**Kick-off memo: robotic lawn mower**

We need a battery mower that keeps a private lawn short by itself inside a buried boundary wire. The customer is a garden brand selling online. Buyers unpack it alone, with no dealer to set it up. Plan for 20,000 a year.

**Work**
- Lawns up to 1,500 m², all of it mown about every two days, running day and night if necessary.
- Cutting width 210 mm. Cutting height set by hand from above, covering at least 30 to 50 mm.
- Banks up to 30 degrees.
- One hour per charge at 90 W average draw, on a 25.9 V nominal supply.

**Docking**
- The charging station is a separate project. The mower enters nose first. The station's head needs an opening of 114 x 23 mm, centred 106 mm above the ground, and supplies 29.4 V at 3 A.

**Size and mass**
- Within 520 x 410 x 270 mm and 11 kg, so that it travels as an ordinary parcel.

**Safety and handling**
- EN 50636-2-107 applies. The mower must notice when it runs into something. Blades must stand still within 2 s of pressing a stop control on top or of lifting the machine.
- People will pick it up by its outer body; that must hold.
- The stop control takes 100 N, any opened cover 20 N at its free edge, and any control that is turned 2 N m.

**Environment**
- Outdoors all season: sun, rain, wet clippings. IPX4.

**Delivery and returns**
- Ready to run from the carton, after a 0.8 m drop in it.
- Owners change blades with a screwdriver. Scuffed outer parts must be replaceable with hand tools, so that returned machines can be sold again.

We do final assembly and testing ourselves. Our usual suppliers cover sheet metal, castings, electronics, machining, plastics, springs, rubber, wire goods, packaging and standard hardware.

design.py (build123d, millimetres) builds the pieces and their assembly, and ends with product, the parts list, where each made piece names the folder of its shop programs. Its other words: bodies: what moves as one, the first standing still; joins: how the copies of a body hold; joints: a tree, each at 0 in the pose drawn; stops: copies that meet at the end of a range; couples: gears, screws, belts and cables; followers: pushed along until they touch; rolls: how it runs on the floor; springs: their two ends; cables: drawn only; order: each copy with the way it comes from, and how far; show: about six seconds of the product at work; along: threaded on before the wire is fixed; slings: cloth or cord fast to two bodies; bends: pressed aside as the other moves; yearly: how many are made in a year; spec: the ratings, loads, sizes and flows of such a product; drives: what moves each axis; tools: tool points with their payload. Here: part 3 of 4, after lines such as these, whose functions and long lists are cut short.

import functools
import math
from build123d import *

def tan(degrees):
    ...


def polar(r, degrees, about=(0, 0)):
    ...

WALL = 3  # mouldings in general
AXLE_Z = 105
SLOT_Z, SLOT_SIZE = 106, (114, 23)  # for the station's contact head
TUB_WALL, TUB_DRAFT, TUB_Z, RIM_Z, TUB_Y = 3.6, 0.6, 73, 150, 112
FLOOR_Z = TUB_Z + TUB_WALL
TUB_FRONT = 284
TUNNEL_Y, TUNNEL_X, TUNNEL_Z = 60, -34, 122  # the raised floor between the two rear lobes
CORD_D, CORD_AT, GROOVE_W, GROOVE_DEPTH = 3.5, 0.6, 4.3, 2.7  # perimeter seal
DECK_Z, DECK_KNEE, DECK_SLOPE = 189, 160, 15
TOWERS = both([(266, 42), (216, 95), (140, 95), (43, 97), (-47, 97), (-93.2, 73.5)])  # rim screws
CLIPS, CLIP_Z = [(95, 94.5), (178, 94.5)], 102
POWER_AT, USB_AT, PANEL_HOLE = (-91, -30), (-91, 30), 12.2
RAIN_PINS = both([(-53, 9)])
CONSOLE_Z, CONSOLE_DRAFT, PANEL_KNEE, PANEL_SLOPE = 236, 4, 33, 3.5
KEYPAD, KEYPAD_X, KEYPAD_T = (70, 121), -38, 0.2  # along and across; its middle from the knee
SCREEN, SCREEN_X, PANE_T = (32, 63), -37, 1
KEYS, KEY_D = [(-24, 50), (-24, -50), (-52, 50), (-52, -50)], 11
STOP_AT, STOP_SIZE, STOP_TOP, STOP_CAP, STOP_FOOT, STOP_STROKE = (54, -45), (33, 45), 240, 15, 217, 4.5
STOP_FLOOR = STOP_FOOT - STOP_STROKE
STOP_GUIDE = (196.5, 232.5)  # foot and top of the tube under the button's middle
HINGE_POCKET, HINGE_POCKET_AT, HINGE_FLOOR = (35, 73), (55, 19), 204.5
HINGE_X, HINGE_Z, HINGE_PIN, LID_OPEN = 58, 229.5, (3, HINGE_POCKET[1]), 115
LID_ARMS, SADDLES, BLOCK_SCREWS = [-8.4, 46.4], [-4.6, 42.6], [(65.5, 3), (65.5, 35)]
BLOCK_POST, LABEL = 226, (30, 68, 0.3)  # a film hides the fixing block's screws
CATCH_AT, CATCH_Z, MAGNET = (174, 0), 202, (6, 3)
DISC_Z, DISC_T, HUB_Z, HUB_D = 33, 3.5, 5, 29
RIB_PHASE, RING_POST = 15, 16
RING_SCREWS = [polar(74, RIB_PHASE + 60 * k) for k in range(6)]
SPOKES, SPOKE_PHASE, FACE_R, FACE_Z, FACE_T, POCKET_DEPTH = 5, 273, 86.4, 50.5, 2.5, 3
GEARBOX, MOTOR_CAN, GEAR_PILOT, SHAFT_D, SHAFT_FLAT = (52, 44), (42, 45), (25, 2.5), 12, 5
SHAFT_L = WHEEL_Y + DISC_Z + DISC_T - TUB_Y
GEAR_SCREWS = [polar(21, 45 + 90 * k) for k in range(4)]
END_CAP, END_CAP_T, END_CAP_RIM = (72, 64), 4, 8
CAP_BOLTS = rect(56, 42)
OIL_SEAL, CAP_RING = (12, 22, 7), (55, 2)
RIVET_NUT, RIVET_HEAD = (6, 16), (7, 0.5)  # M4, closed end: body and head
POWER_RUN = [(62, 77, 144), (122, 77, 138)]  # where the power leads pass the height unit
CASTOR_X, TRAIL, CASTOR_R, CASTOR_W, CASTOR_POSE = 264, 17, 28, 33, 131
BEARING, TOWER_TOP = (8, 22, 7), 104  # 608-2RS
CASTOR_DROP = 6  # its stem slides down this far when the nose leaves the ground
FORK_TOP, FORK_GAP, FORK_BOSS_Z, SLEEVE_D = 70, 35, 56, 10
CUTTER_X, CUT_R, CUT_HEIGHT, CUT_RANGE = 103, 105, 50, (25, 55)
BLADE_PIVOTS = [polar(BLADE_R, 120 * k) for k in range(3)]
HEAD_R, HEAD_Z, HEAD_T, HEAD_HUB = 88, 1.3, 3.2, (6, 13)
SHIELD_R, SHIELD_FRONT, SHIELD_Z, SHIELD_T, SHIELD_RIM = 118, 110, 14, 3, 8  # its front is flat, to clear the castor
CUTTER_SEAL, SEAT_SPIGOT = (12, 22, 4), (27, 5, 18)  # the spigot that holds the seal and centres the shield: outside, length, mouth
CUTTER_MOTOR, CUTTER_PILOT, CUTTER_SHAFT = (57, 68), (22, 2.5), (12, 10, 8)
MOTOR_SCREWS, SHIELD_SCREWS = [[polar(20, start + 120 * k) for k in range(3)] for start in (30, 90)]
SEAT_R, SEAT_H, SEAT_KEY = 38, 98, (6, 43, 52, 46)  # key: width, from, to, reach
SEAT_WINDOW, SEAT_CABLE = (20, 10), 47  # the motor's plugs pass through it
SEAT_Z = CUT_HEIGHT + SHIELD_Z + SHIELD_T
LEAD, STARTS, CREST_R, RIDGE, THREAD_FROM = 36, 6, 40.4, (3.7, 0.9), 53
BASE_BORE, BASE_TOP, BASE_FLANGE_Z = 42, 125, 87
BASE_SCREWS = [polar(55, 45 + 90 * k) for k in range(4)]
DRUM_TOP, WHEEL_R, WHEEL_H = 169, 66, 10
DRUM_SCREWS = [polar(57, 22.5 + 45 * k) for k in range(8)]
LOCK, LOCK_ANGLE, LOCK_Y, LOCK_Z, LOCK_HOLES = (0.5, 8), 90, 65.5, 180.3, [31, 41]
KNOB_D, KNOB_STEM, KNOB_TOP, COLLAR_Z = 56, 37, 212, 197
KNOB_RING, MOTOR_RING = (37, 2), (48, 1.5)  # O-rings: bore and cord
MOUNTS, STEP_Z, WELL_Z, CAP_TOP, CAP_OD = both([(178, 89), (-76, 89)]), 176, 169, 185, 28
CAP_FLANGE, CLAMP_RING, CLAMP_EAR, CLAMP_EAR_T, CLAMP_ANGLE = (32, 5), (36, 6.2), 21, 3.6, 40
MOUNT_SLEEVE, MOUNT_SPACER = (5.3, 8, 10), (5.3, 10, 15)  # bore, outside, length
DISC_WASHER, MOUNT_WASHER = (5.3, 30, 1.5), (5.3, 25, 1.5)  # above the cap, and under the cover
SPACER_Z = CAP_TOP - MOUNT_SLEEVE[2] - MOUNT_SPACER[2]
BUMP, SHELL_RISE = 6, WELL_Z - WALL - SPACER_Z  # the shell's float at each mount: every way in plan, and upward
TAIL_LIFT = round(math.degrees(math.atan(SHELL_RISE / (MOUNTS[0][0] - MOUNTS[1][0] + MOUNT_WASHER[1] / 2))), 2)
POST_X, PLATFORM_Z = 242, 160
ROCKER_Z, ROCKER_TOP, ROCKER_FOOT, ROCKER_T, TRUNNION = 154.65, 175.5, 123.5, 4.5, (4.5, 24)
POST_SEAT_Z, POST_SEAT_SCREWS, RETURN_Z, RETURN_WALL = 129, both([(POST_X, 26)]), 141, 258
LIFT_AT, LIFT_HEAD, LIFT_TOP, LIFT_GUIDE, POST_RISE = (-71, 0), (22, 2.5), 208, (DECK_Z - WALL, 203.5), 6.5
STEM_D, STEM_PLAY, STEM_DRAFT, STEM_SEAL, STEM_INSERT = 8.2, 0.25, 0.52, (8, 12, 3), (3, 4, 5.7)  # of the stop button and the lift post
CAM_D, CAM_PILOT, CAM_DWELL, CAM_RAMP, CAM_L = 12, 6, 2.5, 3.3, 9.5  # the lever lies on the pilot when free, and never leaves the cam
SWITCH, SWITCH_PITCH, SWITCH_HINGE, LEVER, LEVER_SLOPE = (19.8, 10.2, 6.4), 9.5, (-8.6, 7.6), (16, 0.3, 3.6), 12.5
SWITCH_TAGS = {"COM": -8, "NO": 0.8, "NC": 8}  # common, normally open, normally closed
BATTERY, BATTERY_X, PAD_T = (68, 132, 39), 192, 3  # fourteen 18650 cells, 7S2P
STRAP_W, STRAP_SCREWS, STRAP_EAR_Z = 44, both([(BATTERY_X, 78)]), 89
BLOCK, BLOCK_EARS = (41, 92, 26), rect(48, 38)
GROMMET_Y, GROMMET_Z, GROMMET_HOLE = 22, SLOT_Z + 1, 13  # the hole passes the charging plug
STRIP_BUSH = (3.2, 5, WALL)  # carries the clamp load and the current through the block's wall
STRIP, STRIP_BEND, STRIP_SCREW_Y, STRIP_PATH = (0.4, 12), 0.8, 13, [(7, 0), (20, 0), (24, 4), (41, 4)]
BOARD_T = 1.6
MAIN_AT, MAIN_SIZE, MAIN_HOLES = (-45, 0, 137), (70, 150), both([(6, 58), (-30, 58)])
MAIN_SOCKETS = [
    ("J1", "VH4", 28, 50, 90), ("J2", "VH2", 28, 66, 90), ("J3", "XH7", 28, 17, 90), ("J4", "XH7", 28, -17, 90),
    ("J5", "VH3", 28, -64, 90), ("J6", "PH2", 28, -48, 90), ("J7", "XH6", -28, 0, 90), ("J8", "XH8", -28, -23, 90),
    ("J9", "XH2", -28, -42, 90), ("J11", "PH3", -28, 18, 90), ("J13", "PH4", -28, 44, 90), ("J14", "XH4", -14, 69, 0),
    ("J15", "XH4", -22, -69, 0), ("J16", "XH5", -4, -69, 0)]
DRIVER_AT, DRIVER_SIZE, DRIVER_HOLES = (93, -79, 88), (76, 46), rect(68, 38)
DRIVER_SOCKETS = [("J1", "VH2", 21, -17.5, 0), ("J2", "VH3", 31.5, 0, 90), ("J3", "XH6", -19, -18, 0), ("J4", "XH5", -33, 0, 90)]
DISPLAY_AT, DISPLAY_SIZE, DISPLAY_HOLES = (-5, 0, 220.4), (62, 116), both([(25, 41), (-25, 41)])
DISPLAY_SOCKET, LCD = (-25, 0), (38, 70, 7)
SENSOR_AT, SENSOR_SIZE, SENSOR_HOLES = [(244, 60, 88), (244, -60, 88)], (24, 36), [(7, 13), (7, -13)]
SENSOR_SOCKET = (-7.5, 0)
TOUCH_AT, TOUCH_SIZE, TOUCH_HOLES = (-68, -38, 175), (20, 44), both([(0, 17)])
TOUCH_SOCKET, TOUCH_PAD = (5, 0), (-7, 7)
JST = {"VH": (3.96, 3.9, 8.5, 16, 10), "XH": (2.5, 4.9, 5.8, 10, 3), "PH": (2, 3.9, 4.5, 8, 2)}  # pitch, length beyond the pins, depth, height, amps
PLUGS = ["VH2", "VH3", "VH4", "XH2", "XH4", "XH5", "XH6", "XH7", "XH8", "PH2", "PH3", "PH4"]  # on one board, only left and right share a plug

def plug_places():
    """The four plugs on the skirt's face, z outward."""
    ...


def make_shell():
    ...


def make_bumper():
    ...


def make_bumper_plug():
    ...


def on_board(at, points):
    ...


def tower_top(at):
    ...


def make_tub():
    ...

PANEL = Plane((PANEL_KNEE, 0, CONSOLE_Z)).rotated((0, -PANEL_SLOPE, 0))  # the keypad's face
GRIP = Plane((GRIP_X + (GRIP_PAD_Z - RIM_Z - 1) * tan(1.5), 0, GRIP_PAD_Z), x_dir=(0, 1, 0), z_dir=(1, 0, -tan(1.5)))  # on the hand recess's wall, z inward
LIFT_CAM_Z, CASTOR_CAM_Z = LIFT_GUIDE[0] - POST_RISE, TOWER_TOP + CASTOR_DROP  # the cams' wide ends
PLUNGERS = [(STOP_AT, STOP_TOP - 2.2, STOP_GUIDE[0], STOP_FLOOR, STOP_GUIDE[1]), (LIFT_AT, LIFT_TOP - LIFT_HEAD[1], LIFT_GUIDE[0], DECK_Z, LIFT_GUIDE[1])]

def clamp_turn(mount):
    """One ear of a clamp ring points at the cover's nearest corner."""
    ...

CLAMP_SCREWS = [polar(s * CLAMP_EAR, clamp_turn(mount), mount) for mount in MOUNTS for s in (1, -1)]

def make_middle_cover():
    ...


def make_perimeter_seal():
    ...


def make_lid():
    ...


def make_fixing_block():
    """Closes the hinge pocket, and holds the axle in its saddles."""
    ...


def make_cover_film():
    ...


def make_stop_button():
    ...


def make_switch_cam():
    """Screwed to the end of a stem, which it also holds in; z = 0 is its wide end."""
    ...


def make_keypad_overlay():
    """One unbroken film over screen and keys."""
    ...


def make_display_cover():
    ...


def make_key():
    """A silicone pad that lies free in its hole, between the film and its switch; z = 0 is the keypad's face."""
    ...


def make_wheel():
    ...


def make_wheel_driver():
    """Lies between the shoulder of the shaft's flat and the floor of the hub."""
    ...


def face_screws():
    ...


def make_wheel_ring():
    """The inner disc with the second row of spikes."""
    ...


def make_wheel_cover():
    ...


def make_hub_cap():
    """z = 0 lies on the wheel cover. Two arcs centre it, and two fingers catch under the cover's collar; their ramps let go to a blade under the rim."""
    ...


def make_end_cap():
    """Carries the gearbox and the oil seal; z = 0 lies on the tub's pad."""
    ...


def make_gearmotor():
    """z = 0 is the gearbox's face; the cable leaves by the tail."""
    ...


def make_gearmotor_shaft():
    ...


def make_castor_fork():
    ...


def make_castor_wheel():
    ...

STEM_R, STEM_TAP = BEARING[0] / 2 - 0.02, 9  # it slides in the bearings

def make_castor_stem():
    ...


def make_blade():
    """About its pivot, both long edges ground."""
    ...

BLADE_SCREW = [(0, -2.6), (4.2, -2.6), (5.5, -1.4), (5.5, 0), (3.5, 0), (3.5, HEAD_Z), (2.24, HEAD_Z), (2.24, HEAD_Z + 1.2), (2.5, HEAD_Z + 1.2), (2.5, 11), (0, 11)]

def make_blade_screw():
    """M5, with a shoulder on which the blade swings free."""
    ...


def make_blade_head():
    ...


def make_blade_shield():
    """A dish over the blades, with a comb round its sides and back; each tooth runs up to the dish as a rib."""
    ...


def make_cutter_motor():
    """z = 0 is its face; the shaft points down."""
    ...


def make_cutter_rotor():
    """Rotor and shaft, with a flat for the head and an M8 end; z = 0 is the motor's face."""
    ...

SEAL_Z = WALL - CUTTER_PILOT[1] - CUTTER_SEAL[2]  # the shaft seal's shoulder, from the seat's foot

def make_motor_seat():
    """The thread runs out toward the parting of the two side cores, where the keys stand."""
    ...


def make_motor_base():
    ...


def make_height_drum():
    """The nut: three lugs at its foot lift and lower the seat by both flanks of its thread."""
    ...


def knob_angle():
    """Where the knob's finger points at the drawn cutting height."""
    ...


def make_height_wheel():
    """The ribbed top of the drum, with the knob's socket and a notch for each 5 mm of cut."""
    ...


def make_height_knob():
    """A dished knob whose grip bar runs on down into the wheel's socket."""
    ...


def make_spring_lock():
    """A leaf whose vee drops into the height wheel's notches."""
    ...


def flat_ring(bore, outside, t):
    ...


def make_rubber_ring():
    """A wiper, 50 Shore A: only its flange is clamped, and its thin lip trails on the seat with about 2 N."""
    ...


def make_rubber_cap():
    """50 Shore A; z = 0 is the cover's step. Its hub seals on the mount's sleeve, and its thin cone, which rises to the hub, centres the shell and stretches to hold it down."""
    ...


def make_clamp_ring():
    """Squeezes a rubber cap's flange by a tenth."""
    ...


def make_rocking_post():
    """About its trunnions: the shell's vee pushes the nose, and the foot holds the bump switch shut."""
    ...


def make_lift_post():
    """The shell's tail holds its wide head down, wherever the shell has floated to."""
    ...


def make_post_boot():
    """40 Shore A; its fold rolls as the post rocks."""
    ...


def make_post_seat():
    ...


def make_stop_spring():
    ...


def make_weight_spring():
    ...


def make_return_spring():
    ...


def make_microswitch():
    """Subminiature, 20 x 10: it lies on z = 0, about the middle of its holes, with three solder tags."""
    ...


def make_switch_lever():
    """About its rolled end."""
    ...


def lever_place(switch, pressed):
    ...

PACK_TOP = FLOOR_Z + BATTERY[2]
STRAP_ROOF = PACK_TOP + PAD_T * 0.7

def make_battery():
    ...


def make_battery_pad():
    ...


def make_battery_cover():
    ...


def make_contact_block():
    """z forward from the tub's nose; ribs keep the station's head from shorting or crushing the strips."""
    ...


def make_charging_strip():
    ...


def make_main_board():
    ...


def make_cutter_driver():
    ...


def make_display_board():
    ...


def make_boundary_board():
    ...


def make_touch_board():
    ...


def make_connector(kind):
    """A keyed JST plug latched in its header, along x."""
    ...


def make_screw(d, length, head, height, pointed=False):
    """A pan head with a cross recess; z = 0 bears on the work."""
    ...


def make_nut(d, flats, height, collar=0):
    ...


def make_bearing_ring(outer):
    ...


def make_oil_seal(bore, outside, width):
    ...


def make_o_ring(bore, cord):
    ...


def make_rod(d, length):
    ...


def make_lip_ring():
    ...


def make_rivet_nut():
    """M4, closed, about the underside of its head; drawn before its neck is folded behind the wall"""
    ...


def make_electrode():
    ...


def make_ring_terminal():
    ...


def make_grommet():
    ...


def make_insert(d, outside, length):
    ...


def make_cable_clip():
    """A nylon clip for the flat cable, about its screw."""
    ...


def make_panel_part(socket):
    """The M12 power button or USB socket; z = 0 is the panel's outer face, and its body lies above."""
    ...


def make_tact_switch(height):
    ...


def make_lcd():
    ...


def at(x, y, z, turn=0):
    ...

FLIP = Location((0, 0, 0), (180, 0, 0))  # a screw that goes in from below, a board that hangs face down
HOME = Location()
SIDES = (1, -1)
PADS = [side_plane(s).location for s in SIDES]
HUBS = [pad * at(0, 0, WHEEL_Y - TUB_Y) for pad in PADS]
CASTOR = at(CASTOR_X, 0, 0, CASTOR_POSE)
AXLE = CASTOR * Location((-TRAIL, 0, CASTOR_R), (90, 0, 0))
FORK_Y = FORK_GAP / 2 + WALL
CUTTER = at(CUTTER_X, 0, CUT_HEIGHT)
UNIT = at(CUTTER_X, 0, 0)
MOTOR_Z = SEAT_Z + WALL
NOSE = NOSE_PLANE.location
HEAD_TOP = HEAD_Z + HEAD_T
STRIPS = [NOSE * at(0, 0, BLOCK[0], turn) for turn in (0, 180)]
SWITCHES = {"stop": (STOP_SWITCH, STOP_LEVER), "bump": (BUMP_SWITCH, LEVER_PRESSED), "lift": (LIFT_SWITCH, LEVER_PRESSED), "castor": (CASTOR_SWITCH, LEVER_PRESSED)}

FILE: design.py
CAMS = [at(*STOP_AT, STOP_GUIDE[0]), at(*LIFT_AT, LIFT_CAM_Z), at(CASTOR_X, 0, CASTOR_CAM_Z) * FLIP]
CAM_SCREWS = [cam * at(0, 0, -CAM_L) * FLIP for cam in CAMS]
SWITCH_SEATS = [place * (at(0, 0, SWITCH[2]) if name == "castor" else FLIP) for name, (place, _) in SWITCHES.items()]  # where their screws bear
TOUCH = at(*TOUCH_AT) * at(0, 0, BOARD_T) * FLIP
ELECTRODE_PLACE = GRIP.offset(WALL * (1 + tan(1.5))).location
DISPLAY = at(*DISPLAY_AT)
TACTS = [(PANEL * at(*key, -6.3)).position for key in KEYS]
SOCKETS = {f"main {ref}": (kind, at(*MAIN_AT) * at(x, y, BOARD_T, turn)) for ref, kind, x, y, turn in MAIN_SOCKETS}
SOCKETS |= {f"driver {ref}": (kind, at(*DRIVER_AT) * at(x, y, BOARD_T, turn)) for ref, kind, x, y, turn in DRIVER_SOCKETS}
SOCKETS |= {f"boundary {k + 1}": ("XH4", at(*place) * at(*SENSOR_SOCKET, BOARD_T, 90)) for k, place in enumerate(SENSOR_AT)}
SOCKETS |= {"display": ("XH6", DISPLAY * at(*DISPLAY_SOCKET, 0, 90) * FLIP), "touch": ("PH3", TOUCH * at(*TOUCH_SOCKET, BOARD_T, 90))}
FLOOR_BOARDS = [(MAIN_AT, MAIN_HOLES), (DRIVER_AT, DRIVER_HOLES), *((place, SENSOR_HOLES) for place in SENSOR_AT)]
ROOF_BOARDS = [(DISPLAY_AT, DISPLAY_HOLES), (TOUCH_AT, TOUCH_HOLES)]


def sockets(kind):
    return [place for k, place in SOCKETS.values() if k == kind]


if __name__ == "__main__":
    tap_42, tap_35, tap_29 = make_screw(4.2, 13, 8, 3.5, True), make_screw(3.5, 13, 6.6, 2.9, True), make_screw(2.9, 9.5, 5.5, 2.4, True)
    tap_22, tap_22_short, m3_long, stem_insert = make_screw(2.2, 13, 4.2, 1.8, True), make_screw(2.2, 6.5, 4.2, 1.8, True), make_screw(3, 16, 5.6, 2.4), make_insert(*STEM_INSERT)
    m3, m4, m4_long, m4_bolt = make_screw(3, 10, 5.6, 2.4), make_screw(4, 10, 8, 3.1), make_screw(4, 12, 8, 3.1), make_screw(4, 16, 8, 3.1)
    m5, m5_long, m6 = make_screw(5, 8, 9.5, 3.7), make_screw(5, 35, 9.5, 3.7), make_screw(6, 50, 12, 4.6)
    nut_3, nut_5, nut_6, nut_8 = make_nut(3, 5.5, 2.4, 1.6), make_nut(5, 8, 4.7, 1.5), make_nut(6, 10, 5.2, 1.8), make_nut(8, 13, 6.8, 2.4)
    wheel, wheel_ring, wheel_cover, hub_cap, end_cap = make_wheel(), make_wheel_ring(), make_wheel_cover(), make_hub_cap(), make_end_cap()
    gearmotor, gear_shaft, wheel_driver, oil_seal, cap_ring = make_gearmotor(), make_gearmotor_shaft(), make_wheel_driver(), make_oil_seal(*OIL_SEAL), make_o_ring(*CAP_RING)
    plug, rubber_cap, clamp_ring, cam, lip_ring, key = make_bumper_plug(), make_rubber_cap(), make_clamp_ring(), make_switch_cam(), make_lip_ring(), make_key()
    sleeve, spacer, mount_washer, bush, rivet_nut = flat_ring(*MOUNT_SLEEVE), flat_ring(*MOUNT_SPACER), flat_ring(*MOUNT_WASHER), flat_ring(*STRIP_BUSH), make_rivet_nut()
    blade, blade_screw, strip, terminal, clip = make_blade(), make_blade_screw(), make_charging_strip(), make_ring_terminal(), make_cable_clip()
    switch, lever, boundary_board, magnet = make_microswitch(), make_switch_lever(), make_boundary_board(), make_rod(*MAGNET)
    outer_ring, inner_ring, tact_high, tact_low = make_bearing_ring(True), make_bearing_ring(False), make_tact_switch(6), make_tact_switch(4.3)
    jst = {kind: make_connector(kind) for kind in PLUGS}
    insert, disc_washer, washer_5, panel_nut = make_insert(5, 6, 8), flat_ring(*DISC_WASHER), flat_ring(5.3, 15, 1.2), make_nut(12, 14, 2.5)
    assembly = Compound(children=[
        HOME * make_tub(),  # Tub-1
        HOME * make_middle_cover(),  # Middle cover-1
        at(0, 0, RIM_Z - GROOVE_DEPTH / 2) * make_perimeter_seal(),  # Perimeter seal-1
        *[at(*p, tower_top(p) - TUB_WALL) * FLIP * tap_42 for p in TOWERS],  # Rim screw
        HOME * make_shell(),  # Shell-1
        HOME * make_bumper(),  # Bumper-1
        *[place * plug for place in plug_places()],  # Bumper plug
        *[at(*p, CAP_TOP + DISC_WASHER[2]) * FLIP * insert for p in MOUNTS],  # Shell insert
        *[at(*p, CAP_TOP) * disc_washer for p in MOUNTS if p[0] > 0],  # Front washer
        *[at(*p, CAP_TOP) * disc_washer for p in MOUNTS if p[0] < 0],  # Rear washer
        *[at(*p, SPACER_Z + MOUNT_SPACER[2]) * sleeve for p in MOUNTS],  # Mount sleeve
        *[at(*p, SPACER_Z) * spacer for p in MOUNTS],  # Mount spacer
        *[at(*p, SPACER_Z) * FLIP * mount_washer for p in MOUNTS],  # Mount washer
        *[at(*p, SPACER_Z - MOUNT_WASHER[2]) * FLIP * m5_long for p in MOUNTS],  # Mount screw
        *[at(*p, STEP_Z) * rubber_cap for p in MOUNTS],  # Rubber cap
        *[at(*p, STEP_Z, clamp_turn(p)) * clamp_ring for p in MOUNTS],  # Clamp ring
        *[at(*p, STEP_Z + CLAMP_EAR_T) * tap_29 for p in CLAMP_SCREWS],  # Clamp screw
        # wheel drives
        *[pad * gearmotor for pad in PADS],  # Gearmotor
        *[pad * gear_shaft for pad in PADS],  # Gearmotor shaft
        *[pad * end_cap for pad in PADS],  # End cap
        *[pad * at(0, 0, GEAR_PILOT[1]) * oil_seal for pad in PADS],  # Oil seal
        *[pad * at(0, 0, 0.75) * cap_ring for pad in PADS],  # End cap ring
        *[pad * at(*p, END_CAP_T) * m4 for pad in PADS for p in GEAR_SCREWS],  # Gearbox screw
        *[pad * at(*p, END_CAP_T) * m4_bolt for pad in PADS for p in CAP_BOLTS],  # End cap bolt
        *[pad * at(*p, 0) * rivet_nut for pad in PADS for p in CAP_BOLTS],  # End cap nut
        *[hub * wheel for hub in HUBS],  # Wheel
        *[hub * wheel_driver for hub in HUBS],  # Wheel driver
        *[hub * wheel_ring for hub in HUBS],  # Wheel ring
        *[hub * wheel_cover for hub in HUBS],  # Wheel cover
        *[hub * at(0, 0, FACE_Z) * hub_cap for hub in HUBS],  # Hub cap
        *[hub * at(*p, RING_POST - WALL) * FLIP * tap_35 for hub in HUBS for p in RING_SCREWS],  # Ring screw
        *[hub * at(*p, DISC_Z) * FLIP * tap_29 for hub in HUBS for p in face_screws()],  # Wheel cover screw
        *[hub * at(0, 0, DISC_Z + DISC_T) * washer_5 for hub in HUBS],  # Wheel washer
        *[hub * at(0, 0, DISC_Z + DISC_T + 1.2) * m5 for hub in HUBS],  # Wheel screw
        # castor
        *[at(CASTOR_X, 0, z) * outer_ring for z in (TUB_Z, TOWER_TOP - BEARING[2])],  # Bearing outer ring
        *[at(CASTOR_X, 0, z) * inner_ring for z in (TUB_Z, TOWER_TOP - BEARING[2])],  # Bearing inner ring
        CASTOR * make_castor_stem(),  # Castor stem-1
        CASTOR * make_castor_fork(),  # Castor fork-1
        AXLE * make_castor_wheel(),  # Castor wheel-1
        AXLE * at(0, 0, 0.05 - FORK_GAP / 2) * flat_ring(6.2, SLEEVE_D, FORK_GAP - 0.1),  # Axle sleeve-1
        AXLE * at(0, 0, FORK_Y) * m6,  # Axle screw-1
        AXLE * at(0, 0, -FORK_Y) * FLIP * nut_6,  # Axle nut-1
        # height unit and cutter
        UNIT * at(0, 0, FLOOR_Z - 0.2) * make_rubber_ring(),  # Rubber ring-1
        UNIT * make_motor_base(),  # Motor base-1
        *[UNIT * at(*p, BASE_FLANGE_Z + WALL) * tap_35 for p in BASE_SCREWS],  # Base screw
        UNIT * at(0, 0, SEAT_Z) * make_motor_seat(),  # Motor seat-1
        UNIT * make_height_drum(),  # Height drum-1
        UNIT * make_height_wheel(),  # Height wheel-1
        *[UNIT * at(*p, DRUM_TOP - WALL) * FLIP * tap_29 for p in DRUM_SCREWS],  # Drum screw
        UNIT * at(0, 0, 0, knob_angle()) * make_height_knob(),  # Height knob-1
        UNIT * at(0, 0, COLLAR_Z - 1.8) * make_o_ring(*KNOB_RING),  # Knob ring-1
        UNIT * at(0, 0, DRUM_TOP + WHEEL_H + 3 + WALL) * tap_35,  # Knob screw-1
        UNIT * at(0, LOCK_Y, LOCK_Z) * make_spring_lock(),  # Spring lock-1
        *[UNIT * at(x, LOCK_Y, LOCK_Z) * FLIP * tap_22_short for x in LOCK_HOLES],  # Lock screw
        UNIT * at(0, 0, MOTOR_Z - 0.4 * MOTOR_RING[1]) * make_o_ring(*MOTOR_RING),  # Motor ring-1
        UNIT * at(0, 0, MOTOR_Z) * make_cutter_motor(),  # Cutter motor-1
        UNIT * at(0, 0, MOTOR_Z) * make_cutter_rotor(),  # Cutter rotor-1
        UNIT * at(0, 0, SEAT_Z + SEAL_Z) * make_oil_seal(*CUTTER_SEAL),  # Cutter seal-1
        *[UNIT * at(*p, SEAT_Z) * FLIP * m4 for p in MOTOR_SCREWS],  # Motor screw
        CUTTER * make_blade_shield(),  # Blade shield-1
        *[CUTTER * at(*p, SHIELD_Z) * FLIP * m4_long for p in SHIELD_SCREWS],  # Shield screw
        CUTTER * make_blade_head(),  # Blade head-1
        CUTTER * at(0, 0, HEAD_HUB[0] - 1.6) * flat_ring(8.4, 16, 1.6),  # Head washer-1
        CUTTER * at(0, 0, HEAD_HUB[0] - 1.6) * FLIP * nut_8,  # Head nut-1
        *[CUTTER * at(*p, 0, 120 * k) * blade for k, p in enumerate(BLADE_PIVOTS)],  # Blade
        *[CUTTER * at(*p, 0) * blade_screw for p in BLADE_PIVOTS],  # Blade screw
        *[CUTTER * at(*p, HEAD_TOP) * nut_5 for p in BLADE_PIVOTS],  # Blade nut
        # battery and charging
        at(BATTERY_X, 0, FLOOR_Z) * make_battery(),  # Battery-1
        at(BATTERY_X, 0, (PACK_TOP + STRAP_ROOF - PAD_T) / 2) * make_battery_pad(),  # Battery pad-1
        HOME * make_battery_cover(),  # Battery cover-1
        *[at(*p, STRAP_EAR_Z + WALL) * tap_35 for p in STRAP_SCREWS],  # Battery screw
        NOSE * make_contact_block(),  # Contact block-1
        *[NOSE * at(*p, 0) * rivet_nut for p in BLOCK_EARS],  # Block nut
        *[NOSE * at(*p, END_CAP_T) * m4_bolt for p in BLOCK_EARS],  # Block screw
        NOSE * at(GROMMET_Y, GROMMET_Z - SLOT_Z, 0) * make_grommet(),  # Grommet-1
        *[place * strip for place in STRIPS],  # Charging strip
        *[place * at(STRIP_SCREW_Y, 0, STRIP[0]) * m3 for place in STRIPS],  # Strip screw
        *[place * at(STRIP_SCREW_Y, 0, -WALL) * bush for place in STRIPS],  # Strip bush
        *[place * at(STRIP_SCREW_Y, 0, -WALL) * FLIP * terminal for place in STRIPS],  # Strip terminal
        *[place * at(STRIP_SCREW_Y, 0, -WALL - 0.6) * FLIP * nut_3 for place in STRIPS],  # Strip nut
        # boards and wiring
        at(*MAIN_AT) * make_main_board(),  # Main board-1
        at(*DRIVER_AT) * make_cutter_driver(),  # Cutter driver-1
        *[at(*place) * boundary_board for place in SENSOR_AT],  # Boundary board
        DISPLAY * make_display_board(),  # Display board-1
        TOUCH * make_touch_board(),  # Touch board-1
        ELECTRODE_PLACE * make_electrode(),  # Touch electrode-1
        *[at(*p, place[2] + BOARD_T) * tap_29 for place, holes in FLOOR_BOARDS for p in on_board(place, holes)],  # Board screw
        *[at(*p, place[2]) * FLIP * tap_29 for place, holes in ROOF_BOARDS for p in on_board(place, holes)],  # Roof board screw
        *[place * jst["VH2"] for place in sockets("VH2")],  # Connector VH2
        *[place * jst["VH3"] for place in sockets("VH3")],  # Connector VH3
        *[place * jst["VH4"] for place in sockets("VH4")],  # Connector VH4
        *[place * jst["XH2"] for place in sockets("XH2")],  # Connector XH2
        *[place * jst["XH4"] for place in sockets("XH4")],  # Connector XH4
        *[place * jst["XH5"] for place in sockets("XH5")],  # Connector XH5
        *[place * jst["XH6"] for place in sockets("XH6")],  # Connector XH6
        *[place * jst["XH7"] for place in sockets("XH7")],  # Connector XH7
        *[place * jst["XH8"] for place in sockets("XH8")],  # Connector XH8
        *[place * jst["PH2"] for place in sockets("PH2")],  # Connector PH2
        *[place * jst["PH3"] for place in sockets("PH3")],  # Connector PH3
        *[place * jst["PH4"] for place in sockets("PH4")],  # Connector PH4
        *[at(*p, CLIP_Z, -90) * clip for p in CLIPS],  # Cable clip
        *[at(*p, CLIP_Z + 1.2) * tap_29 for p in CLIPS],  # Clip screw
        at(*POWER_AT, TUNNEL_Z) * make_panel_part(False),  # Power button-1
        at(*USB_AT, TUNNEL_Z) * make_panel_part(True),  # USB socket-1
        *[at(*p, TUNNEL_Z + TUB_WALL) * panel_nut for p in (POWER_AT, USB_AT)],  # Panel nut
        *[at(*p, DECK_Z) * m3 for p in RAIN_PINS],  # Rain pin
        *[at(*p, DECK_Z - WALL) * FLIP * terminal for p in RAIN_PINS],  # Rain terminal
        *[at(*p, DECK_Z - WALL - 0.6) * FLIP * nut_3 for p in RAIN_PINS],  # Rain nut
        # console
        DISPLAY * at(1, 0, BOARD_T) * make_lcd(),  # LCD-1
        *[at(p.X, p.Y, DISPLAY_AT[2] + BOARD_T) * tact_high for p in TACTS[:2]],  # Front tact switch
        *[at(p.X, p.Y, DISPLAY_AT[2] + BOARD_T) * tact_low for p in TACTS[2:]],  # Rear tact switch
        PANEL.location * at(*KEYS[0], 0) * key,  # Violet key-1
        PANEL.location * at(*KEYS[2], 0) * key,  # Green key-1
        *[PANEL.location * at(*p, 0) * key for p in KEYS[1::2]],  # Blue key
        PANEL.location * at(SCREEN_X, 0, -KEYPAD_T - PANE_T) * make_display_cover(),  # Display cover-1
        PANEL.location * at(0, 0, -KEYPAD_T) * make_keypad_overlay(),  # Keypad overlay-1
        HOME * make_stop_button(),  # Stop button-1
        at(*STOP_AT, STOP_FLOOR) * make_stop_spring(),  # Stop spring-1
        HOME * make_lid(),  # Lid-1
        Location((HINGE_X, HINGE_POCKET_AT[1] + HINGE_PIN[1] / 2, HINGE_Z), (90, 0, 0)) * make_rod(*HINGE_PIN),  # Lid axle-1
        HOME * make_fixing_block(),  # Fixing block-1
        *[at(*p, BLOCK_POST + 2.5) * tap_29 for p in BLOCK_SCREWS],  # Fixing screw
        at(*HINGE_POCKET_AT, CONSOLE_Z - LABEL[2]) * make_cover_film(),  # Cover film-1
        *[at(*CATCH_AT, z) * magnet for z in (CATCH_Z - MAGNET[1], CATCH_Z)],  # Magnet
        # stop, bump, lift and castor switches
        HOME * make_post_seat(),  # Post seat-1
        *[at(*p, PLATFORM_Z - 2 * WALL - 11) * FLIP * tap_35 for p in POST_SEAT_SCREWS],  # Seat screw
        at(POST_X, 0, ROCKER_Z) * make_rocking_post(),  # Rocking post-1
        Location((POST_X + ROCKER_T / 2, 0, RETURN_Z), (0, 90, 0)) * make_return_spring(),  # Return spring-1
        at(POST_X, 0, PLATFORM_Z) * make_post_boot(),  # Post boot-1
        HOME * make_lift_post(),  # Lift post-1
        at(*LIFT_AT, DECK_Z) * make_weight_spring(),  # Weight spring-1
        *[at(*p, top - STEM_SEAL[2]) * lip_ring for p, _, _, _, top in PLUNGERS],  # Stem seal
        *[place * cam for place in CAMS],  # Switch cam
        *[place * FLIP * stem_insert for place in CAMS[:2]],  # Stem insert
        CAM_SCREWS[0] * m3_long,  # Stop screw-1
        CAM_SCREWS[1] * m3_long,  # Lift screw-1
        CAM_SCREWS[2] * m3_long,  # Castor screw-1
        *[place * switch for place, _ in SWITCHES.values()],  # Microswitch
        *[lever_place(*s) * lever for s in SWITCHES.values()],  # Switch lever
        *[place * at(s * SWITCH_PITCH / 2, 0, 0) * tap_22 for place in SWITCH_SEATS for s in SIDES],  # Switch screw
    ])


# ---------------------------------------------------------------- the product

def made(folder, material, finish, **more):
    return {"folder": folder, "material": material, "finish": finish, **more}


def bought(name, material, finish, grams, **more):
    return {"bought": name, "material": material, "finish": finish, "grams": grams, **more}


def standard(size, finish="stainless steel"):
    return {"bought": size, "finish": finish}


def thread(male, d, pitch, start, end):
    return {"male": male, "d": d, "pitch": pitch, "from": list(start), "to": list(end)}


def sealing_screw(d, length, pitch, grams):
    """For a hole in the dry room's wall. One with a negative pitch forms its own thread."""
    size = f"M{d}" if pitch > 0 else f"thread-forming {d}"
    return bought(f"self-sealing pan head screw, {size} x {length}, stainless, with a captive O-ring", "stainless steel 304", "stainless steel", grams, threads=[thread(True, d, pitch, (0, 0, 0), (0, 0, -length))])


def copies(name, last, first=1):
    return [f"{name}-{k}" for k in range(first, last + 1)]


def connector(socket):
    kind = SOCKETS[socket][0]
    return f"Connector {kind}-{[name for name, (k, _) in SOCKETS.items() if k == kind].index(socket) + 1}"


def connectors(board):
    return [connector(name) for name in SOCKETS if name.startswith(board)]


def xyz(place):
    return [round(c, 3) for c in (place.position if isinstance(place, Location) else place)]


BLACK, GREY = "#18181a plastic", "#2a2a2c plastic"
GEARMOTOR = "brushless planetary gear motor 52 mm with built-in driver, separate logic supply and brake input, 24 V, 100:1, 35 rpm, 3 N m, limited to 1 A"
CUTTER_DRIVE = "brushless motor 57 mm, 24 V, 3000 rpm, 0.25 N m, with Hall sensors, thermal switch and two ball bearings"
CASTOR_BEARING = "ball bearing 608-2RS, 8 x 22 x 7"
MICROSWITCH = "sealed lever microswitch, 20 x 10 case, 3 A 30 V"
PIECES = {
    "Shell": made("shell", "ASA", "#0b0b0d plastic"),
    "Bumper": made("bumper", "TPE", "#1c1c1e rubber"),
    "Bumper plug": made("bumper_plug", "TPE", "#1c1c1e rubber"),
    "Tub": made("tub", "PP-GF30", BLACK),
    "Middle cover": made("middle_cover", "ASA", BLACK),
    "Lid": made("lid", "ASA", BLACK),
    "Fixing block": made("fixing_block", "PA6-GF30", BLACK),
    "Stop button": made("stop_button", "acetal (POM)", "#e8281e plastic"),
    "Keypad overlay": made("keypad_overlay", "PET", "clear"),
    "Cover film": made("cover_film", "PET", "#303034 plastic"),
    "Display cover": made("display_cover", "PC", "clear"),
    "Blue key": made("key", "silicone", "#4a9fe0 rubber"),
    "Green key": made("key", "silicone", "#22b868 rubber"),
    "Violet key": made("key", "silicone", "#4b44a0 rubber"),
    "Wheel": made("wheel", "PP-GF30", GREY),
    "Wheel driver": made("wheel_driver", "sintered stainless steel", "stainless steel"),
    "Wheel ring": made("wheel_ring", "PP-GF30", GREY),
    "Wheel cover": made("wheel_cover", "ASA", GREY),
    "Hub cap": made("hub_cap", "PP", GREY),
    "End cap": made("end_cap", "PA6-GF30", BLACK),
    "Castor fork": made("castor_fork", "PA6-GF30", BLACK),
    "Castor wheel": made("castor_wheel", "PP", GREY),
    "Castor stem": made("castor_stem", "stainless steel 304", "stainless steel", threads=[thread(False, 3, 0.5, (0, 0, CASTOR_CAM_Z), (0, 0, CASTOR_CAM_Z - STEM_TAP))]),
    "Motor base": made("motor_base", "PA6-GF30", GREY),
    "Motor seat": made("motor_seat", "PA6-GF30", GREY),
    "Height drum": made("height_drum", "acetal (POM)", GREY),
    "Height wheel": made("height_wheel", "PA6-GF30", "#3a3a3c plastic"),
    "Height knob": made("height_knob", "acetal (POM)", BLACK),
    "Spring lock": made("spring_lock", "stainless spring steel 301", "stainless steel", flexible=True),
    "Rubber ring": made("rubber_ring", "rubber EPDM", "black rubber"),
    "Blade shield": made("blade_shield", "PP-GF30", BLACK),
    "Blade head": made("blade_head", "PA6-GF30", BLACK),
    "Blade": made("blade", "stainless steel 420", "stainless steel"),
    "Blade screw": made("blade_screw", "stainless steel 304", "stainless steel", threads=[thread(True, 5, 0.8, (0, 0, HEAD_Z + 1.2), (0, 0, BLADE_SCREW[-1][1]))]),
    "Rubber cap": made("rubber_cap", "rubber EPDM", "black rubber"),
    "Clamp ring": made("clamp_ring", "PA6-GF30", BLACK),
    "Post seat": made("post_seat", "PA6-GF30", BLACK),
    "Rocking post": made("rocking_post", "acetal (POM)", "white plastic"),
    "Lift post": made("lift_post", "acetal (POM)", BLACK),
    "Switch cam": made("switch_cam", "acetal (POM)", "white plastic"),
    "Post boot": made("post_boot", "silicone", "black rubber"),
    "Stop spring": made("stop_spring", "stainless steel 304", "stainless steel"),
    "Weight spring": made("weight_spring", "stainless steel 304", "stainless steel"),
    "Return spring": made("return_spring", "stainless steel 304", "stainless steel"),
    "Battery cover": made("battery_cover", "ABS V0", BLACK),
    "Battery pad": made("battery_pad", "foam", "black foam"),
    "Contact block": made("contact_block", "PA6-GF30 V0", BLACK),
    "Charging strip": made("charging_strip", "phosphor bronze", "nickel", flexible=True),
    "Main board": made("main_board", "FR4", "green"),
    "Cutter driver": made("cutter_driver", "FR4", "green"),
    "Display board": made("display_board", "FR4", "green"),
    "Boundary board": made("boundary_board", "FR4", "green"),
    "Touch board": made("touch_board", "FR4", "green"),
    "Gearmotor": bought(GEARMOTOR, "steel", "black paint", 820, threads=[thread(False, 4, 0.7, (*p, 0), (*p, -9)) for p in GEAR_SCREWS]),
    "Gearmotor shaft": bought(GEARMOTOR, "steel", "steel", 65, threads=[thread(False, 5, 0.8, (0, 0, SHAFT_L), (0, 0, SHAFT_L - 14))]),
    "Cutter motor": bought(CUTTER_DRIVE, "steel", "black paint", 600, threads=[thread(False, 4, 0.7, (*p, 0), (*p, 9)) for p in MOTOR_SCREWS + SHIELD_SCREWS]),
    "Cutter rotor": bought(CUTTER_DRIVE, "steel", "steel", 220, threads=[thread(True, 8, 1.25, (0, 0, CUT_HEIGHT + HEAD_HUB[0] - MOTOR_Z), (0, 0, CUT_HEIGHT - MOTOR_Z - 6))]),
    "Battery": bought("lithium-ion battery pack 7S2P 18650, 25.9 V 4.4 Ah, with protection board and thermistor", "lithium cells", "#8fd14a plastic", 720),
    "Perimeter seal": bought("silicone sealing cord 3.5, joined to a ring", "silicone", "white rubber", 13),
    "Oil seal": bought("rotary shaft seal 12 x 22 x 7, type A, nbr", "rubber NBR", "black rubber", 4),
    "Cutter seal": bought("rotary shaft seal 12 x 22 x 4, type A, nbr", "rubber NBR", "black rubber", 2.5),
    "Stem seal": bought("single lip sealing ring G 8 x 12 x 3, nbr", "rubber NBR", "black rubber", 0.3),
    "End cap ring": standard("ORING 55x2", "black rubber"),
    "Knob ring": standard("ORING 37x2", "black rubber"),
    "Motor ring": standard("ORING 48x1.5", "black rubber"),
    "Bearing outer ring": bought(CASTOR_BEARING, "steel", "steel", 9),
    "Bearing inner ring": bought(CASTOR_BEARING, "steel", "steel", 3),
    "Stem insert": standard("INSERT M3x5.7", "brass"),
    "Axle sleeve": bought("spacer sleeve 6.2 x 10 x 35, stainless", "stainless steel 304", "stainless steel", 13),
    "Axle screw": standard("ISO7045 M6x50"),
    "Axle nut": standard("ISO7040 M6"),
    "Shell insert": standard("INSERT M5x8", "brass"),
    "Front washer": bought("penny washer 5.3 x 30 x 1.5, black zinc", "steel", "blackened steel", 8),
    "Rear washer": bought("penny washer 5.3 x 30 x 1.5, yellow zinc", "steel", "brass", 8),
    "Mount washer": bought("penny washer 5.3 x 25 x 1.5, zinc", "steel", "zinc steel", 5.5),
    "Mount sleeve": bought("spacer sleeve 5.3 x 8 x 10, stainless", "stainless steel 304", "stainless steel", 2.2),
    "Mount spacer": bought("spacer sleeve 5.3 x 10 x 15, stainless", "stainless steel 304", "stainless steel", 6.7),
    "Mount screw": standard("ISO7045 M5x35"),
    "Strip bush": bought("knurled brass compression limiter 3.2 x 5 x 3, nickel plated", "brass", "nickel", 0.3),
    "Touch electrode": bought("self-adhesive copper tape 25 wide, 100 long", "copper", "copper", 1),
    "Wheel washer": bought("large washer ISO 7093 M5, stainless", "stainless steel 304", "stainless steel", 1.5),

    "Head washer": standard("ISO7089 M8"),
    "Head nut": standard("ISO7040 M8"),
    "Blade nut": standard("ISO7040 M5"),
    **{f"{name} nut": bought("closed-end rivet nut M4, stainless, reduced head with a seal under it, grip 3 to 5", "stainless steel 304", "stainless steel", 2.2,
                             threads=[thread(False, 4, 0.7, (0, 0, -6), (0, 0, 1.5 - RIVET_NUT[1]))]) for name in ("End cap", "Block")},
    **{name: standard("ISO7045 M4x16") for name in ("End cap bolt", "Block screw")},
    "Shield screw": standard("ISO7045 M4x12"),
    "Wheel screw": standard("ISO7045 M5x8"),
    "Rim screw": sealing_screw(4.2, 13, -1.9, 2.2),
    "Switch screw": standard("TAPPING 2.2x13"),
    "Lock screw": standard("TAPPING 2.2x6.5"),
    "Motor screw": standard("ISO7045 M4x10"),
    "Gearbox screw": sealing_screw(4, 10, 0.7, 2),
    "Knob screw": sealing_screw(3.5, 13, -1.6, 1.4),
    **{f"{name} screw": standard("ISO7045 M3x16") for name in ("Stop", "Lift", "Castor")},
    "Rain pin": sealing_screw(3, 10, 0.5, 0.9),
    "Strip screw": standard("ISO7045 M3x10"),
    **{name: standard("ISO10511 M3") for name in ("Strip nut", "Rain nut")},
    **{f"{name} screw": standard("TAPPING 3.5x13") for name in ("Ring", "Base", "Battery", "Seat")},
    **{f"{name} screw": standard("TAPPING 2.9x9.5") for name in ("Wheel cover", "Drum", "Board", "Roof board", "Clip", "Fixing", "Clamp")},
    **{f"{name} terminal": bought("ring terminal M3, 0.5 to 1.5 mm2", "copper", "tin", 0.5) for name in ("Strip", "Rain")},
    **{f"Connector {kind}": bought(f"JST {kind[:2]} {kind[2]}-way keyed plug with its board header, {JST[kind[:2]][4]} A", "PA6", "white plastic", 1.2) for kind in PLUGS},
    "Lid axle": bought("stainless rod 3 x 73", "stainless steel 304", "stainless steel", 4.1),
    "Magnet": standard("MAGNET 6x3", "nickel"),
    "Grommet": bought("slit rubber grommet for a 13 hole, sealing two 2.2 leads", "rubber", "black rubber", 1.3),
    "Cable clip": bought("nylon flat cable clip, 8 wide", "PA6", "white plastic", 0.4),
    "Power button": bought("sealed latching push button M12, 36 V 5 A, IP67", "PBT", "black plastic", 6, threads=[thread(True, 12, 0.75, (0, 0, 0), (0, 0, 14))]),
    "USB socket": bought("sealed USB-C panel socket M12, IP67", "PBT", "black plastic", 6, threads=[thread(True, 12, 0.75, (0, 0, 0), (0, 0, 14))]),
    "Panel nut": bought("panel nut M12 x 0.75", "brass", "nickel", 1.2, threads=[thread(False, 12, 0.75, (0, 0, 0), (0, 0, 2.5))]),
    "LCD": bought("graphic LCD module 128 x 64, I2C, 3.3 V, 70 x 38", "glass", "#a9b5a0 plastic", 22),
    "Front tact switch": bought("keypad push switch 6 x 6, 6 high, 2.5 N", "PA6", "black plastic", 0.3),
    "Rear tact switch": bought("keypad push switch 6 x 6, 4.3 high, 2.5 N", "PA6", "black plastic", 0.3),
    "Microswitch": bought(MICROSWITCH, "PBT", "black plastic", 1.6),
    "Switch lever": bought(MICROSWITCH, "stainless steel 301", "stainless steel", 0.15),
}


def wheel_parts(k):
    singles = [f"{name}-{k}" for name in ("Wheel", "Wheel driver", "Wheel ring", "Wheel cover", "Hub cap", "Wheel washer", "Wheel screw", "Gearmotor shaft")]
    return singles + copies("Ring screw", 6 * k, 6 * k - 5) + copies("Wheel cover screw", 5 * k, 5 * k - 4)


MOUNT_WASHERS = copies("Front washer", 2) + copies("Rear washer", 2)
BODIES = {
    "chassis": ["Tub-1"],
    "left wheel": wheel_parts(1),
    "right wheel": wheel_parts(2),
    "lower bearing": ["Bearing inner ring-1"],
    "upper bearing": ["Bearing inner ring-2"],
    "castor": ["Castor fork-1", "Castor stem-1", "Switch cam-3", "Castor screw-1", "Axle sleeve-1", "Axle screw-1", "Axle nut-1"],
    "castor wheel": ["Castor wheel-1"],
    "drum": ["Height drum-1", "Height wheel-1", "Height knob-1", "Knob screw-1", *copies("Drum screw", 8)],
    "seat": ["Motor seat-1", "Motor ring-1", "Cutter seal-1", "Cutter motor-1", "Blade shield-1", *copies("Motor screw", 3), *copies("Shield screw", 3)],
    "cutter": ["Blade head-1", "Cutter rotor-1", "Head washer-1", "Head nut-1", *copies("Blade screw", 3), *copies("Blade nut", 3)],
    **{f"blade {k}": [f"Blade-{k}"] for k in (1, 2, 3)},
    "shell": ["Shell-1", "Bumper-1", *MOUNT_WASHERS, *[c for name in ("Bumper plug", "Shell insert", "Mount sleeve", "Mount spacer", "Mount washer", "Mount screw") for c in copies(name, 4)]],
    "rocking post": ["Rocking post-1"],
    "lift post": ["Lift post-1", "Stem insert-2", "Switch cam-2", "Lift screw-1"],
    "lid": ["Lid-1", "Magnet-2"],
    "stop button": ["Stop button-1", "Stem insert-1", "Switch cam-1", "Stop screw-1"],
    **{f"{name} lever": [f"Switch lever-{k + 1}"] for k, name in enumerate(SWITCHES)},
}

BOARD_OF = {"main": "Main board-1", "driver": "Cutter driver-1", "boundary 1": "Boundary board-1", "boundary 2": "Boundary board-2", "display": "Display board-1", "touch": "Touch board-1"}
KEY_COPIES = ["Violet key-1", "Blue key-1", "Green key-1", "Blue key-2"]
DISPLAY_PARTS = ["LCD-1", *copies("Front tact switch", 2), *copies("Rear tact switch", 2)]
JOINS = [
    *[[c, "Shell-1", "snap"] for c in copies("Bumper plug", 4)],
    *[[c, "Shell-1", "press"] for c in copies("Shell insert", 4)],  # knurled, and melted in with a hot punch
    *[[f"Stem insert-{k}", plunger, "press"] for k, plunger in ((1, "Stop button-1"), (2, "Lift post-1"))],  # likewise
    ["Post boot-1", "Middle cover-1", "press"],  # stretched over its collar
    *[[c, "Middle cover-1", "press"] for c in copies("Stem seal", 2)],
    ["Cutter seal-1", "Motor seat-1", "press"],
    *[[c, "Tub-1", "crimp"] for c in copies("End cap nut", 8) + copies("Block nut", 4)],  # set from outside
    *[[c, "Contact block-1", "press"] for c in copies("Strip bush", 2)],  # knurled
    *[[f"Oil seal-{k}", f"End cap-{k}", "press"] for k in (1, 2)],
    *[[f"Hub cap-{k}", f"Wheel cover-{k}", "snap"] for k in (1, 2)],
    *[[c, "Tub-1", "press"] for c in copies("Bearing outer ring", 2)],  # the stem's collar and cam push each toward its shoulder
    ["Grommet-1", "Tub-1", "snap"],
    ["Castor stem-1", "Castor fork-1", "press"],  # on a knurl
    ["Magnet-1", "Middle cover-1", "glue"],
    ["Magnet-2", "Lid-1", "glue"],
    ["Cover film-1", "Fixing block-1", "glue"],
    ["Battery pad-1", "Battery cover-1", "glue"],
    ["Touch electrode-1", "Middle cover-1", "glue"],
    ["Keypad overlay-1", "Middle cover-1", "glue"],
    ["Display cover-1", "Middle cover-1", "glue"],
    *[[c, "Display board-1", "solder"] for c in DISPLAY_PARTS],
    *[[c, board, "solder"] for name, board in BOARD_OF.items() for c in connectors(name)],
]

UP, DOWN, AHEAD, BACK, LEFT, RIGHT = [0, 0, 1], [0, 0, -1], [1, 0, 0], [-1, 0, 0], [0, 1, 0], [0, -1, 0]
CASTOR_AXLE = [*polar(1, CASTOR_POSE + 90), 0]
LOWER, RAISE = CUT_RANGE[0] - CUT_HEIGHT, CUT_RANGE[1] - CUT_HEIGHT
KNOB_RANGE = [-RAISE * 360 / LEAD, -LOWER * 360 / LEAD]


def joint(name, kind, on, moves, place, axis, **more):
    return {"name": name, "type": kind, "on": on, "moves": moves, "at": xyz(place), "axis": axis, **more}


JOINTS = [
    joint("left wheel", "hinge", "chassis", "left wheel", HUBS[0], LEFT),
    joint("right wheel", "hinge", "chassis", "right wheel", HUBS[1], LEFT),
    joint("castor swivel", "hinge", "chassis", "lower bearing", (CASTOR_X, 0, TUB_Z), UP),
    joint("upper bearing", "hinge", "chassis", "upper bearing", (CASTOR_X, 0, TOWER_TOP), UP),
    joint("castor drop", "slide", "lower bearing", "castor", (CASTOR_X, 0, TUB_Z), DOWN, range=[0, CASTOR_DROP], holds_by="load", lifted=True),
    joint("castor wheel", "hinge", "castor", "castor wheel", AXLE, CASTOR_AXLE),
    joint("height knob", "hinge", "chassis", "drum", (CUTTER_X, 0, DRUM_TOP), UP, range=KNOB_RANGE, holds_by=["Spring lock-1", "Height wheel-1"]),
    joint("cutting height", "slide", "chassis", "seat", (CUTTER_X, 0, SEAT_Z), UP, range=[LOWER, RAISE]),
    joint("cutter", "hinge", "seat", "cutter", CUTTER, UP),
    *[joint(f"blade {k + 1}", "hinge", "cutter", f"blade {k + 1}", CUTTER * at(*p, 0), UP) for k, p in enumerate(BLADE_PIVOTS)],
    joint("float", "turn-slide", "chassis", "shell", (MOUNTS[0][0], 0, CAP_TOP), BACK, about=LEFT, range={"slide": [0, BUMP], "turn": [0, TAIL_LIFT]}),
    joint("rocking post", "hinge", "chassis", "rocking post", (POST_X, 0, ROCKER_Z), RIGHT, range=[0, 20]),
    joint("lift post", "slide", "chassis", "lift post", (*LIFT_AT, LIFT_TOP), UP, range=[0, POST_RISE]),
    joint("lid", "hinge", "chassis", "lid", (HINGE_X, 0, HINGE_Z), RIGHT, range=[0, LID_OPEN], holds_by="hand"),  # two magnets hold it shut; open, it leans on its stop, past centre
    joint("stop button", "slide", "chassis", "stop button", (*STOP_AT, STOP_TOP), DOWN, range=[0, STOP_STROKE]),
    *[joint(f"{name} lever", "hinge", "chassis", f"{name} lever", lever_place(*s), DOWN, range=[-s[1], LEVER_SLOPE + 0.4 - s[1]]) for name, s in SWITCHES.items()],
]


def put(names, way, travel=60, **more):
    return {"put": [names] if isinstance(names, str) else names, "from": way, "travel": travel, **more}


def first(name):
    return {"put": [name]}


def group(name, *steps):
    return {"group": name, "steps": list(steps)}


def board_group(name):
    return group(f"{name} board", first(BOARD_OF[name]), put(connectors(name), DOWN if name in ("display", "touch") else UP, 20), *([put(DISPLAY_PARTS, UP, 20)] if name == "display" else []))


def drive_steps(k, out, inward):
    return [
        group(f"drive {k}", first(f"End cap-{k}"), put(f"Oil seal-{k}", inward, 20), put(f"End cap ring-{k}", inward, 10), put([f"Gearmotor-{k}", f"Gearmotor shaft-{k}"], inward, 60),
              put(copies("Gearbox screw", 4 * k, 4 * k - 3), out, 20)),
        put(copies("End cap nut", 4 * k, 4 * k - 3), out, 25), put(f"@drive {k}", out, 110), put(copies("End cap bolt", 4 * k, 4 * k - 3), out, 30)]


def wheel_steps(k, out, inward):
    return [
        group(f"wheel {k}", first(f"Wheel-{k}"), put(f"Wheel cover-{k}", out, 25), put(copies("Wheel cover screw", 5 * k, 5 * k - 4), inward, 30), put(f"Wheel ring-{k}", inward, 40),
              put(copies("Ring screw", 6 * k, 6 * k - 5), inward, 35)),
        put(f"Wheel driver-{k}", out, 40), put(f"@wheel {k}", out), put(f"Wheel washer-{k}", out, 25), put(f"Wheel screw-{k}", out, 30), put(f"Hub cap-{k}", out, 15)]


def switch_steps(k, way=DOWN):
    return [put([f"Microswitch-{k}", f"Switch lever-{k}"], way), put(copies("Switch screw", 2 * k, 2 * k - 1), way, 25)]


def plunger_steps(k, plunger, spring, screw):
    return [put(f"Stem seal-{k}", UP, 15), put(spring, UP, 40), group(f"plunger {k}", first(plunger), put(f"Stem insert-{k}", DOWN, 15)), put(f"@plunger {k}", UP, 50),
            put(f"Switch cam-{k}", DOWN), put(screw, DOWN)]


AXLE_IN = [-c for c in CASTOR_AXLE]
ORDER = [
    first("Tub-1"),
    put(["Bearing outer ring-1", "Bearing inner ring-1"], DOWN, 20), put(["Bearing outer ring-2", "Bearing inner ring-2"], UP),
    put(copies("Block nut", 4), AHEAD, 25), put("Grommet-1", AHEAD, 15),
    group("contacts", first("Contact block-1"), put(copies("Strip bush", 2), AHEAD, 15), put(copies("Charging strip", 2), AHEAD, 15), put(copies("Strip screw", 2), AHEAD, 20),
          put(copies("Strip terminal", 2), BACK, 50), put(copies("Strip nut", 2), BACK, 50)),
    put("@contacts", AHEAD, 20), put(copies("Block screw", 4), AHEAD),
    *drive_steps(1, LEFT, RIGHT), *drive_steps(2, RIGHT, LEFT),
    group("castor", first("Castor fork-1"), put("Castor stem-1", UP, 25), group("roller", first("Castor wheel-1"), put("Axle sleeve-1", CASTOR_AXLE, 40)), put("@roller", DOWN),
          put("Axle screw-1", AXLE_IN), put("Axle nut-1", CASTOR_AXLE, 15)),
    put("@castor", DOWN), put("Switch cam-3", UP), put("Castor screw-1", UP), *switch_steps(4, UP),
    put(["Power button-1", "USB socket-1"], DOWN), put(copies("Panel nut", 2), UP, 40),
    put("Rubber ring-1", UP, 100), put("Motor base-1", UP, 100), put(copies("Base screw", 4), UP, 80),
    put("Battery-1", UP, 100), put("Battery pad-1", UP), put("Battery cover-1", UP, 90), put(copies("Battery screw", 2), UP, 80),
    *[board_group(name) for name in ("main", "driver", "boundary 1", "boundary 2")],
    put("@main board", UP, 50), put("@driver board", UP, 110), put("@boundary 1 board", UP, 80), put("@boundary 2 board", UP, 80), put(copies("Board screw", 12), UP, 30),
    put(copies("Cable clip", 2), UP, 80), put(copies("Clip screw", 2), UP, 80),
    group("seat", first("Motor seat-1"), put("Cutter seal-1", UP, 110), put("Motor ring-1", UP, 110), put(["Cutter motor-1", "Cutter rotor-1"], UP, 130), put(copies("Motor screw", 3), DOWN, 20)),
    put("@seat", UP, 130),
    group("drum", first("Height drum-1"), put("Height wheel-1", UP, 20), put(copies("Drum screw", 8), DOWN, 20)),
    put("@drum", UP, 45, lead=LEAD, at=[CUTTER_X, 0, BASE_TOP]),
    *wheel_steps(1, LEFT, RIGHT), *wheel_steps(2, RIGHT, LEFT),
    group("cover", first("Middle cover-1"), put("Touch electrode-1", DOWN, 40),
          put("Display cover-1", UP, 10), put("Keypad overlay-1", UP, 10), put(KEY_COPIES, DOWN, 90),
          board_group("display"), put("@display board", DOWN, 90), board_group("touch"), put("@touch board", DOWN, 40), put(copies("Roof board screw", 6), DOWN, 30),
          put(copies("Rain pin", 2), UP, 20), put(copies("Rain terminal", 2), DOWN, 45), put(copies("Rain nut", 2), DOWN, 45),
          *plunger_steps(1, "Stop button-1", "Stop spring-1", "Stop screw-1"), *switch_steps(1),
          *plunger_steps(2, "Lift post-1", "Weight spring-1", "Lift screw-1"), *switch_steps(3),
          put("Spring lock-1", DOWN, 40), put(copies("Lock screw", 2), DOWN, 40),
          group("posts", first("Post seat-1"), put("Rocking post-1", UP), put("Return spring-1", UP, 30), *switch_steps(2)),
          put("@posts", DOWN), put(copies("Seat screw", 2), DOWN, 30), put("Post boot-1", UP, 25), put("Magnet-1", UP, 15),
          put(copies("Rubber cap", 4), UP, 30), put(copies("Clamp ring", 4), UP, 30), put(copies("Clamp screw", 8), UP, 30),
          put("Knob ring-1", UP, 20), put("Height knob-1", UP, 45),
          group("shell", first("Shell-1"), put(copies("Shell insert", 4), DOWN, 20), put("Bumper-1", AHEAD, 250),
                *[put(f"Bumper plug-{k + 1}", xyz(Plane(place).z_dir), 20) for k, place in enumerate(plug_places())]),
          put(copies("Mount sleeve", 4), UP, 25), put(MOUNT_WASHERS, UP, 15), put("@shell", UP, 200),
          put(copies("Mount spacer", 4), DOWN, 30), put(copies("Mount washer", 4), DOWN, 20), put(copies("Mount screw", 4), DOWN, 50)),
    put("Perimeter seal-1", UP, 50), put("@cover", UP, 200), put(copies("Rim screw", 12), DOWN, 110),
    put("Knob screw-1", UP, 45), group("lid", first("Lid-1"), put("Magnet-2", DOWN, 20), put("Lid axle-1", LEFT, 90)),
    put("@lid", UP), put("Fixing block-1", UP, 40), put(copies("Fixing screw", 2), UP, 20), put("Cover film-1", UP, 10),
    put("Blade shield-1", DOWN), put(copies("Shield screw", 3), DOWN, 25),
    group("head", first("Blade head-1"), put(copies("Blade nut", 3), UP, 15), put(copies("Blade", 3), DOWN, 10), put(copies("Blade screw", 3), DOWN, 20)),
    put("@head", DOWN, 30), put("Head washer-1", DOWN, 20), put("Head nut-1", DOWN, 20),
]


def cable(d, colour, *way):
    """A cable through points; a point is on the chassis unless it begins with a body's name."""
    stops = [(p[0], Vector(p[1:])) if isinstance(p[0], str) else ("chassis", Vector(p)) for p in way]
    runs = [(b - a).normalized() for (_, a), (_, b) in zip(stops, stops[1:])]
    heads = [(a + b).normalized() for a, b in zip(runs[:1] + runs, runs + runs[-1:])]
    return {"d": d, "finish": f"{colour} plastic", "through": [[body, xyz(p), xyz(h)] for (body, p), h in zip(stops, heads)]}


def twin(d, *way, colours=("red", "black")):
    """Two leads side by side."""
    return [cable(d, colour, *[(x, y + s * d * 0.55, z) for x, y, z in way]) for colour, s in zip(colours, SIDES)]


def flat(*way):
    return twin(1.2, *way, colours=("white", "white"))


def plugged(socket):
    """Where a cable leaves its plug, and a point straight out from there."""
    kind, place = SOCKETS[socket]
    return [tuple((place * at(0, 0, JST[kind[:2]][3] + out)).position) for out in (0, 4)]


def bundled(dy, dz):
    return [(x, y + dy, z + dz) for x, y, z in POWER_RUN]


def switch_tag(name, tag):
    """The way to one of a microswitch's tags."""
    return [tuple((SWITCHES[name][0] * at(SWITCH_TAGS[tag], y, SWITCH[2] / 2)).position) for y in (-15, -9.3)]


def shifted(points, dy):
    return [(x, y + dy, z) for x, y, z in points]


def switch_leads(name, contact, *way, d=1.2):
    """Two leads side by side, which part at a microswitch: white to its common tag, blue to one of its contacts."""
    return [cable(d, colour, *shifted(way, s * d * 0.55), *switch_tag(name, tag)) for colour, tag, s in zip(("white", "blue"), ("COM", contact), SIDES)]


def into_seat(dx):
    """Down beside the base, and round through its slot."""
    z = SEAT_Z + SEAT_CABLE
    return [("seat", CUTTER_X + dx, -y, z + dz) for y, dz in ((53, 10), (45, 1), (SEAT_R, 0), (CUTTER_MOTOR[0] / 2, 0))]


def into_gearmotor(side, dx):
    tail = TUB_Y - GEARBOX[1] - MOTOR_CAN[1]
    return [(dx + x, side * y, z) for x, y, z in ((-9, 15, 162), (-1, 10, 152), (0, 8, 130), (0, tail - 8, AXLE_Z + 15), (0, tail, AXLE_Z + 14))]


GROMMET_WAY = [(250, GROMMET_Y + 8, 112), *[(x, GROMMET_Y, GROMMET_Z) for x in (266, 274, 280, 286, 291)]]
CHARGE_WAY = [*plugged("main J2"), (-6, 69, 166), (24, 75, 154), *bundled(0, 1.3), (190, 80, 128), (228, 58, 120), *GROMMET_WAY]
STRIP_TAG = TUB_FRONT + BLOCK[0] - WALL - 1.5

# Pack rail: 25.9 V (29.4 V full), with the thermistor, by main J1 (10 A) and a 12 A fuse. The drives' limits add up to 9 A, the logic takes 0.3 A.
# Charging: the strips bring 29.4 V, 3 A to J2, through a diode, a P-channel switch and a shunt. The controller reads the current, and shuts the switch only from 0 to 45 deg C and until the pack is full.
# Logic rail: pack or charger, behind the power button (J6). It feeds the three drivers' logic and gates, and the step-down converter: 3.3 V, 0.6 A for controller, gyroscope, radio, display and sensors.
# Drive rail: the pack behind a second P-channel switch.
# Stop chain: the stop button's and the lift post's switches (J8) and the castor's (J9) lie in series; any of them, or a hand on the grip (touch board, J11), clears a flip-flop.
#   Every switch is closed at rest: the stop button's, whose lever is free, by its NC tag; the others, whose levers are held in, by their NO tags.
#   The stop button and the grip clear it at once; a lift must last a third of a second, so that a knock or a hop of the castor doesn't.
#   Its output, RUN, then opens the drive rail and sets the brake input of all three drivers, without the software; they short their windings, on the logic rail.
#   RUN stays low until the controller sets it again, after the start key. The controller reads the chain too, and can open the drive rail by itself.
# Wheel motors: J3 (left) and J4 (right) carry drive rail, logic rail, RUN, speed, direction and tacho. Each driver limits to 1 A and 3.1 N m, which the nose's weight holds down, and starts over 2 s.
# Cutter: drive rail by J5 to the driver's J1; logic rail, RUN, speed and tacho by J16 to its J4; phases from its J2 (3.5 A, chopped at 7 A by a shunt); Hall sensors and thermal switch to its J3.
# Other inputs: bump switch and rain pins J8, USB J13, boundary coils J14 and J15, display and keys J7.
CABLES = [
    *twin(2.2, *shifted(plugged("main J1"), -4), (-6, 52, 166), (24, 68, 152), *bundled(0, -1.3), (150, 64, 130), (163, 50, 122), (164, 48, PACK_TOP)),
    cable(1.4, "yellow", *shifted(plugged("main J1"), 4), (-6, 59, 169), (24, 73, 158), *bundled(3.2, 0), (152, 68, 128), (163, 58, 121), (164, 56, PACK_TOP)),
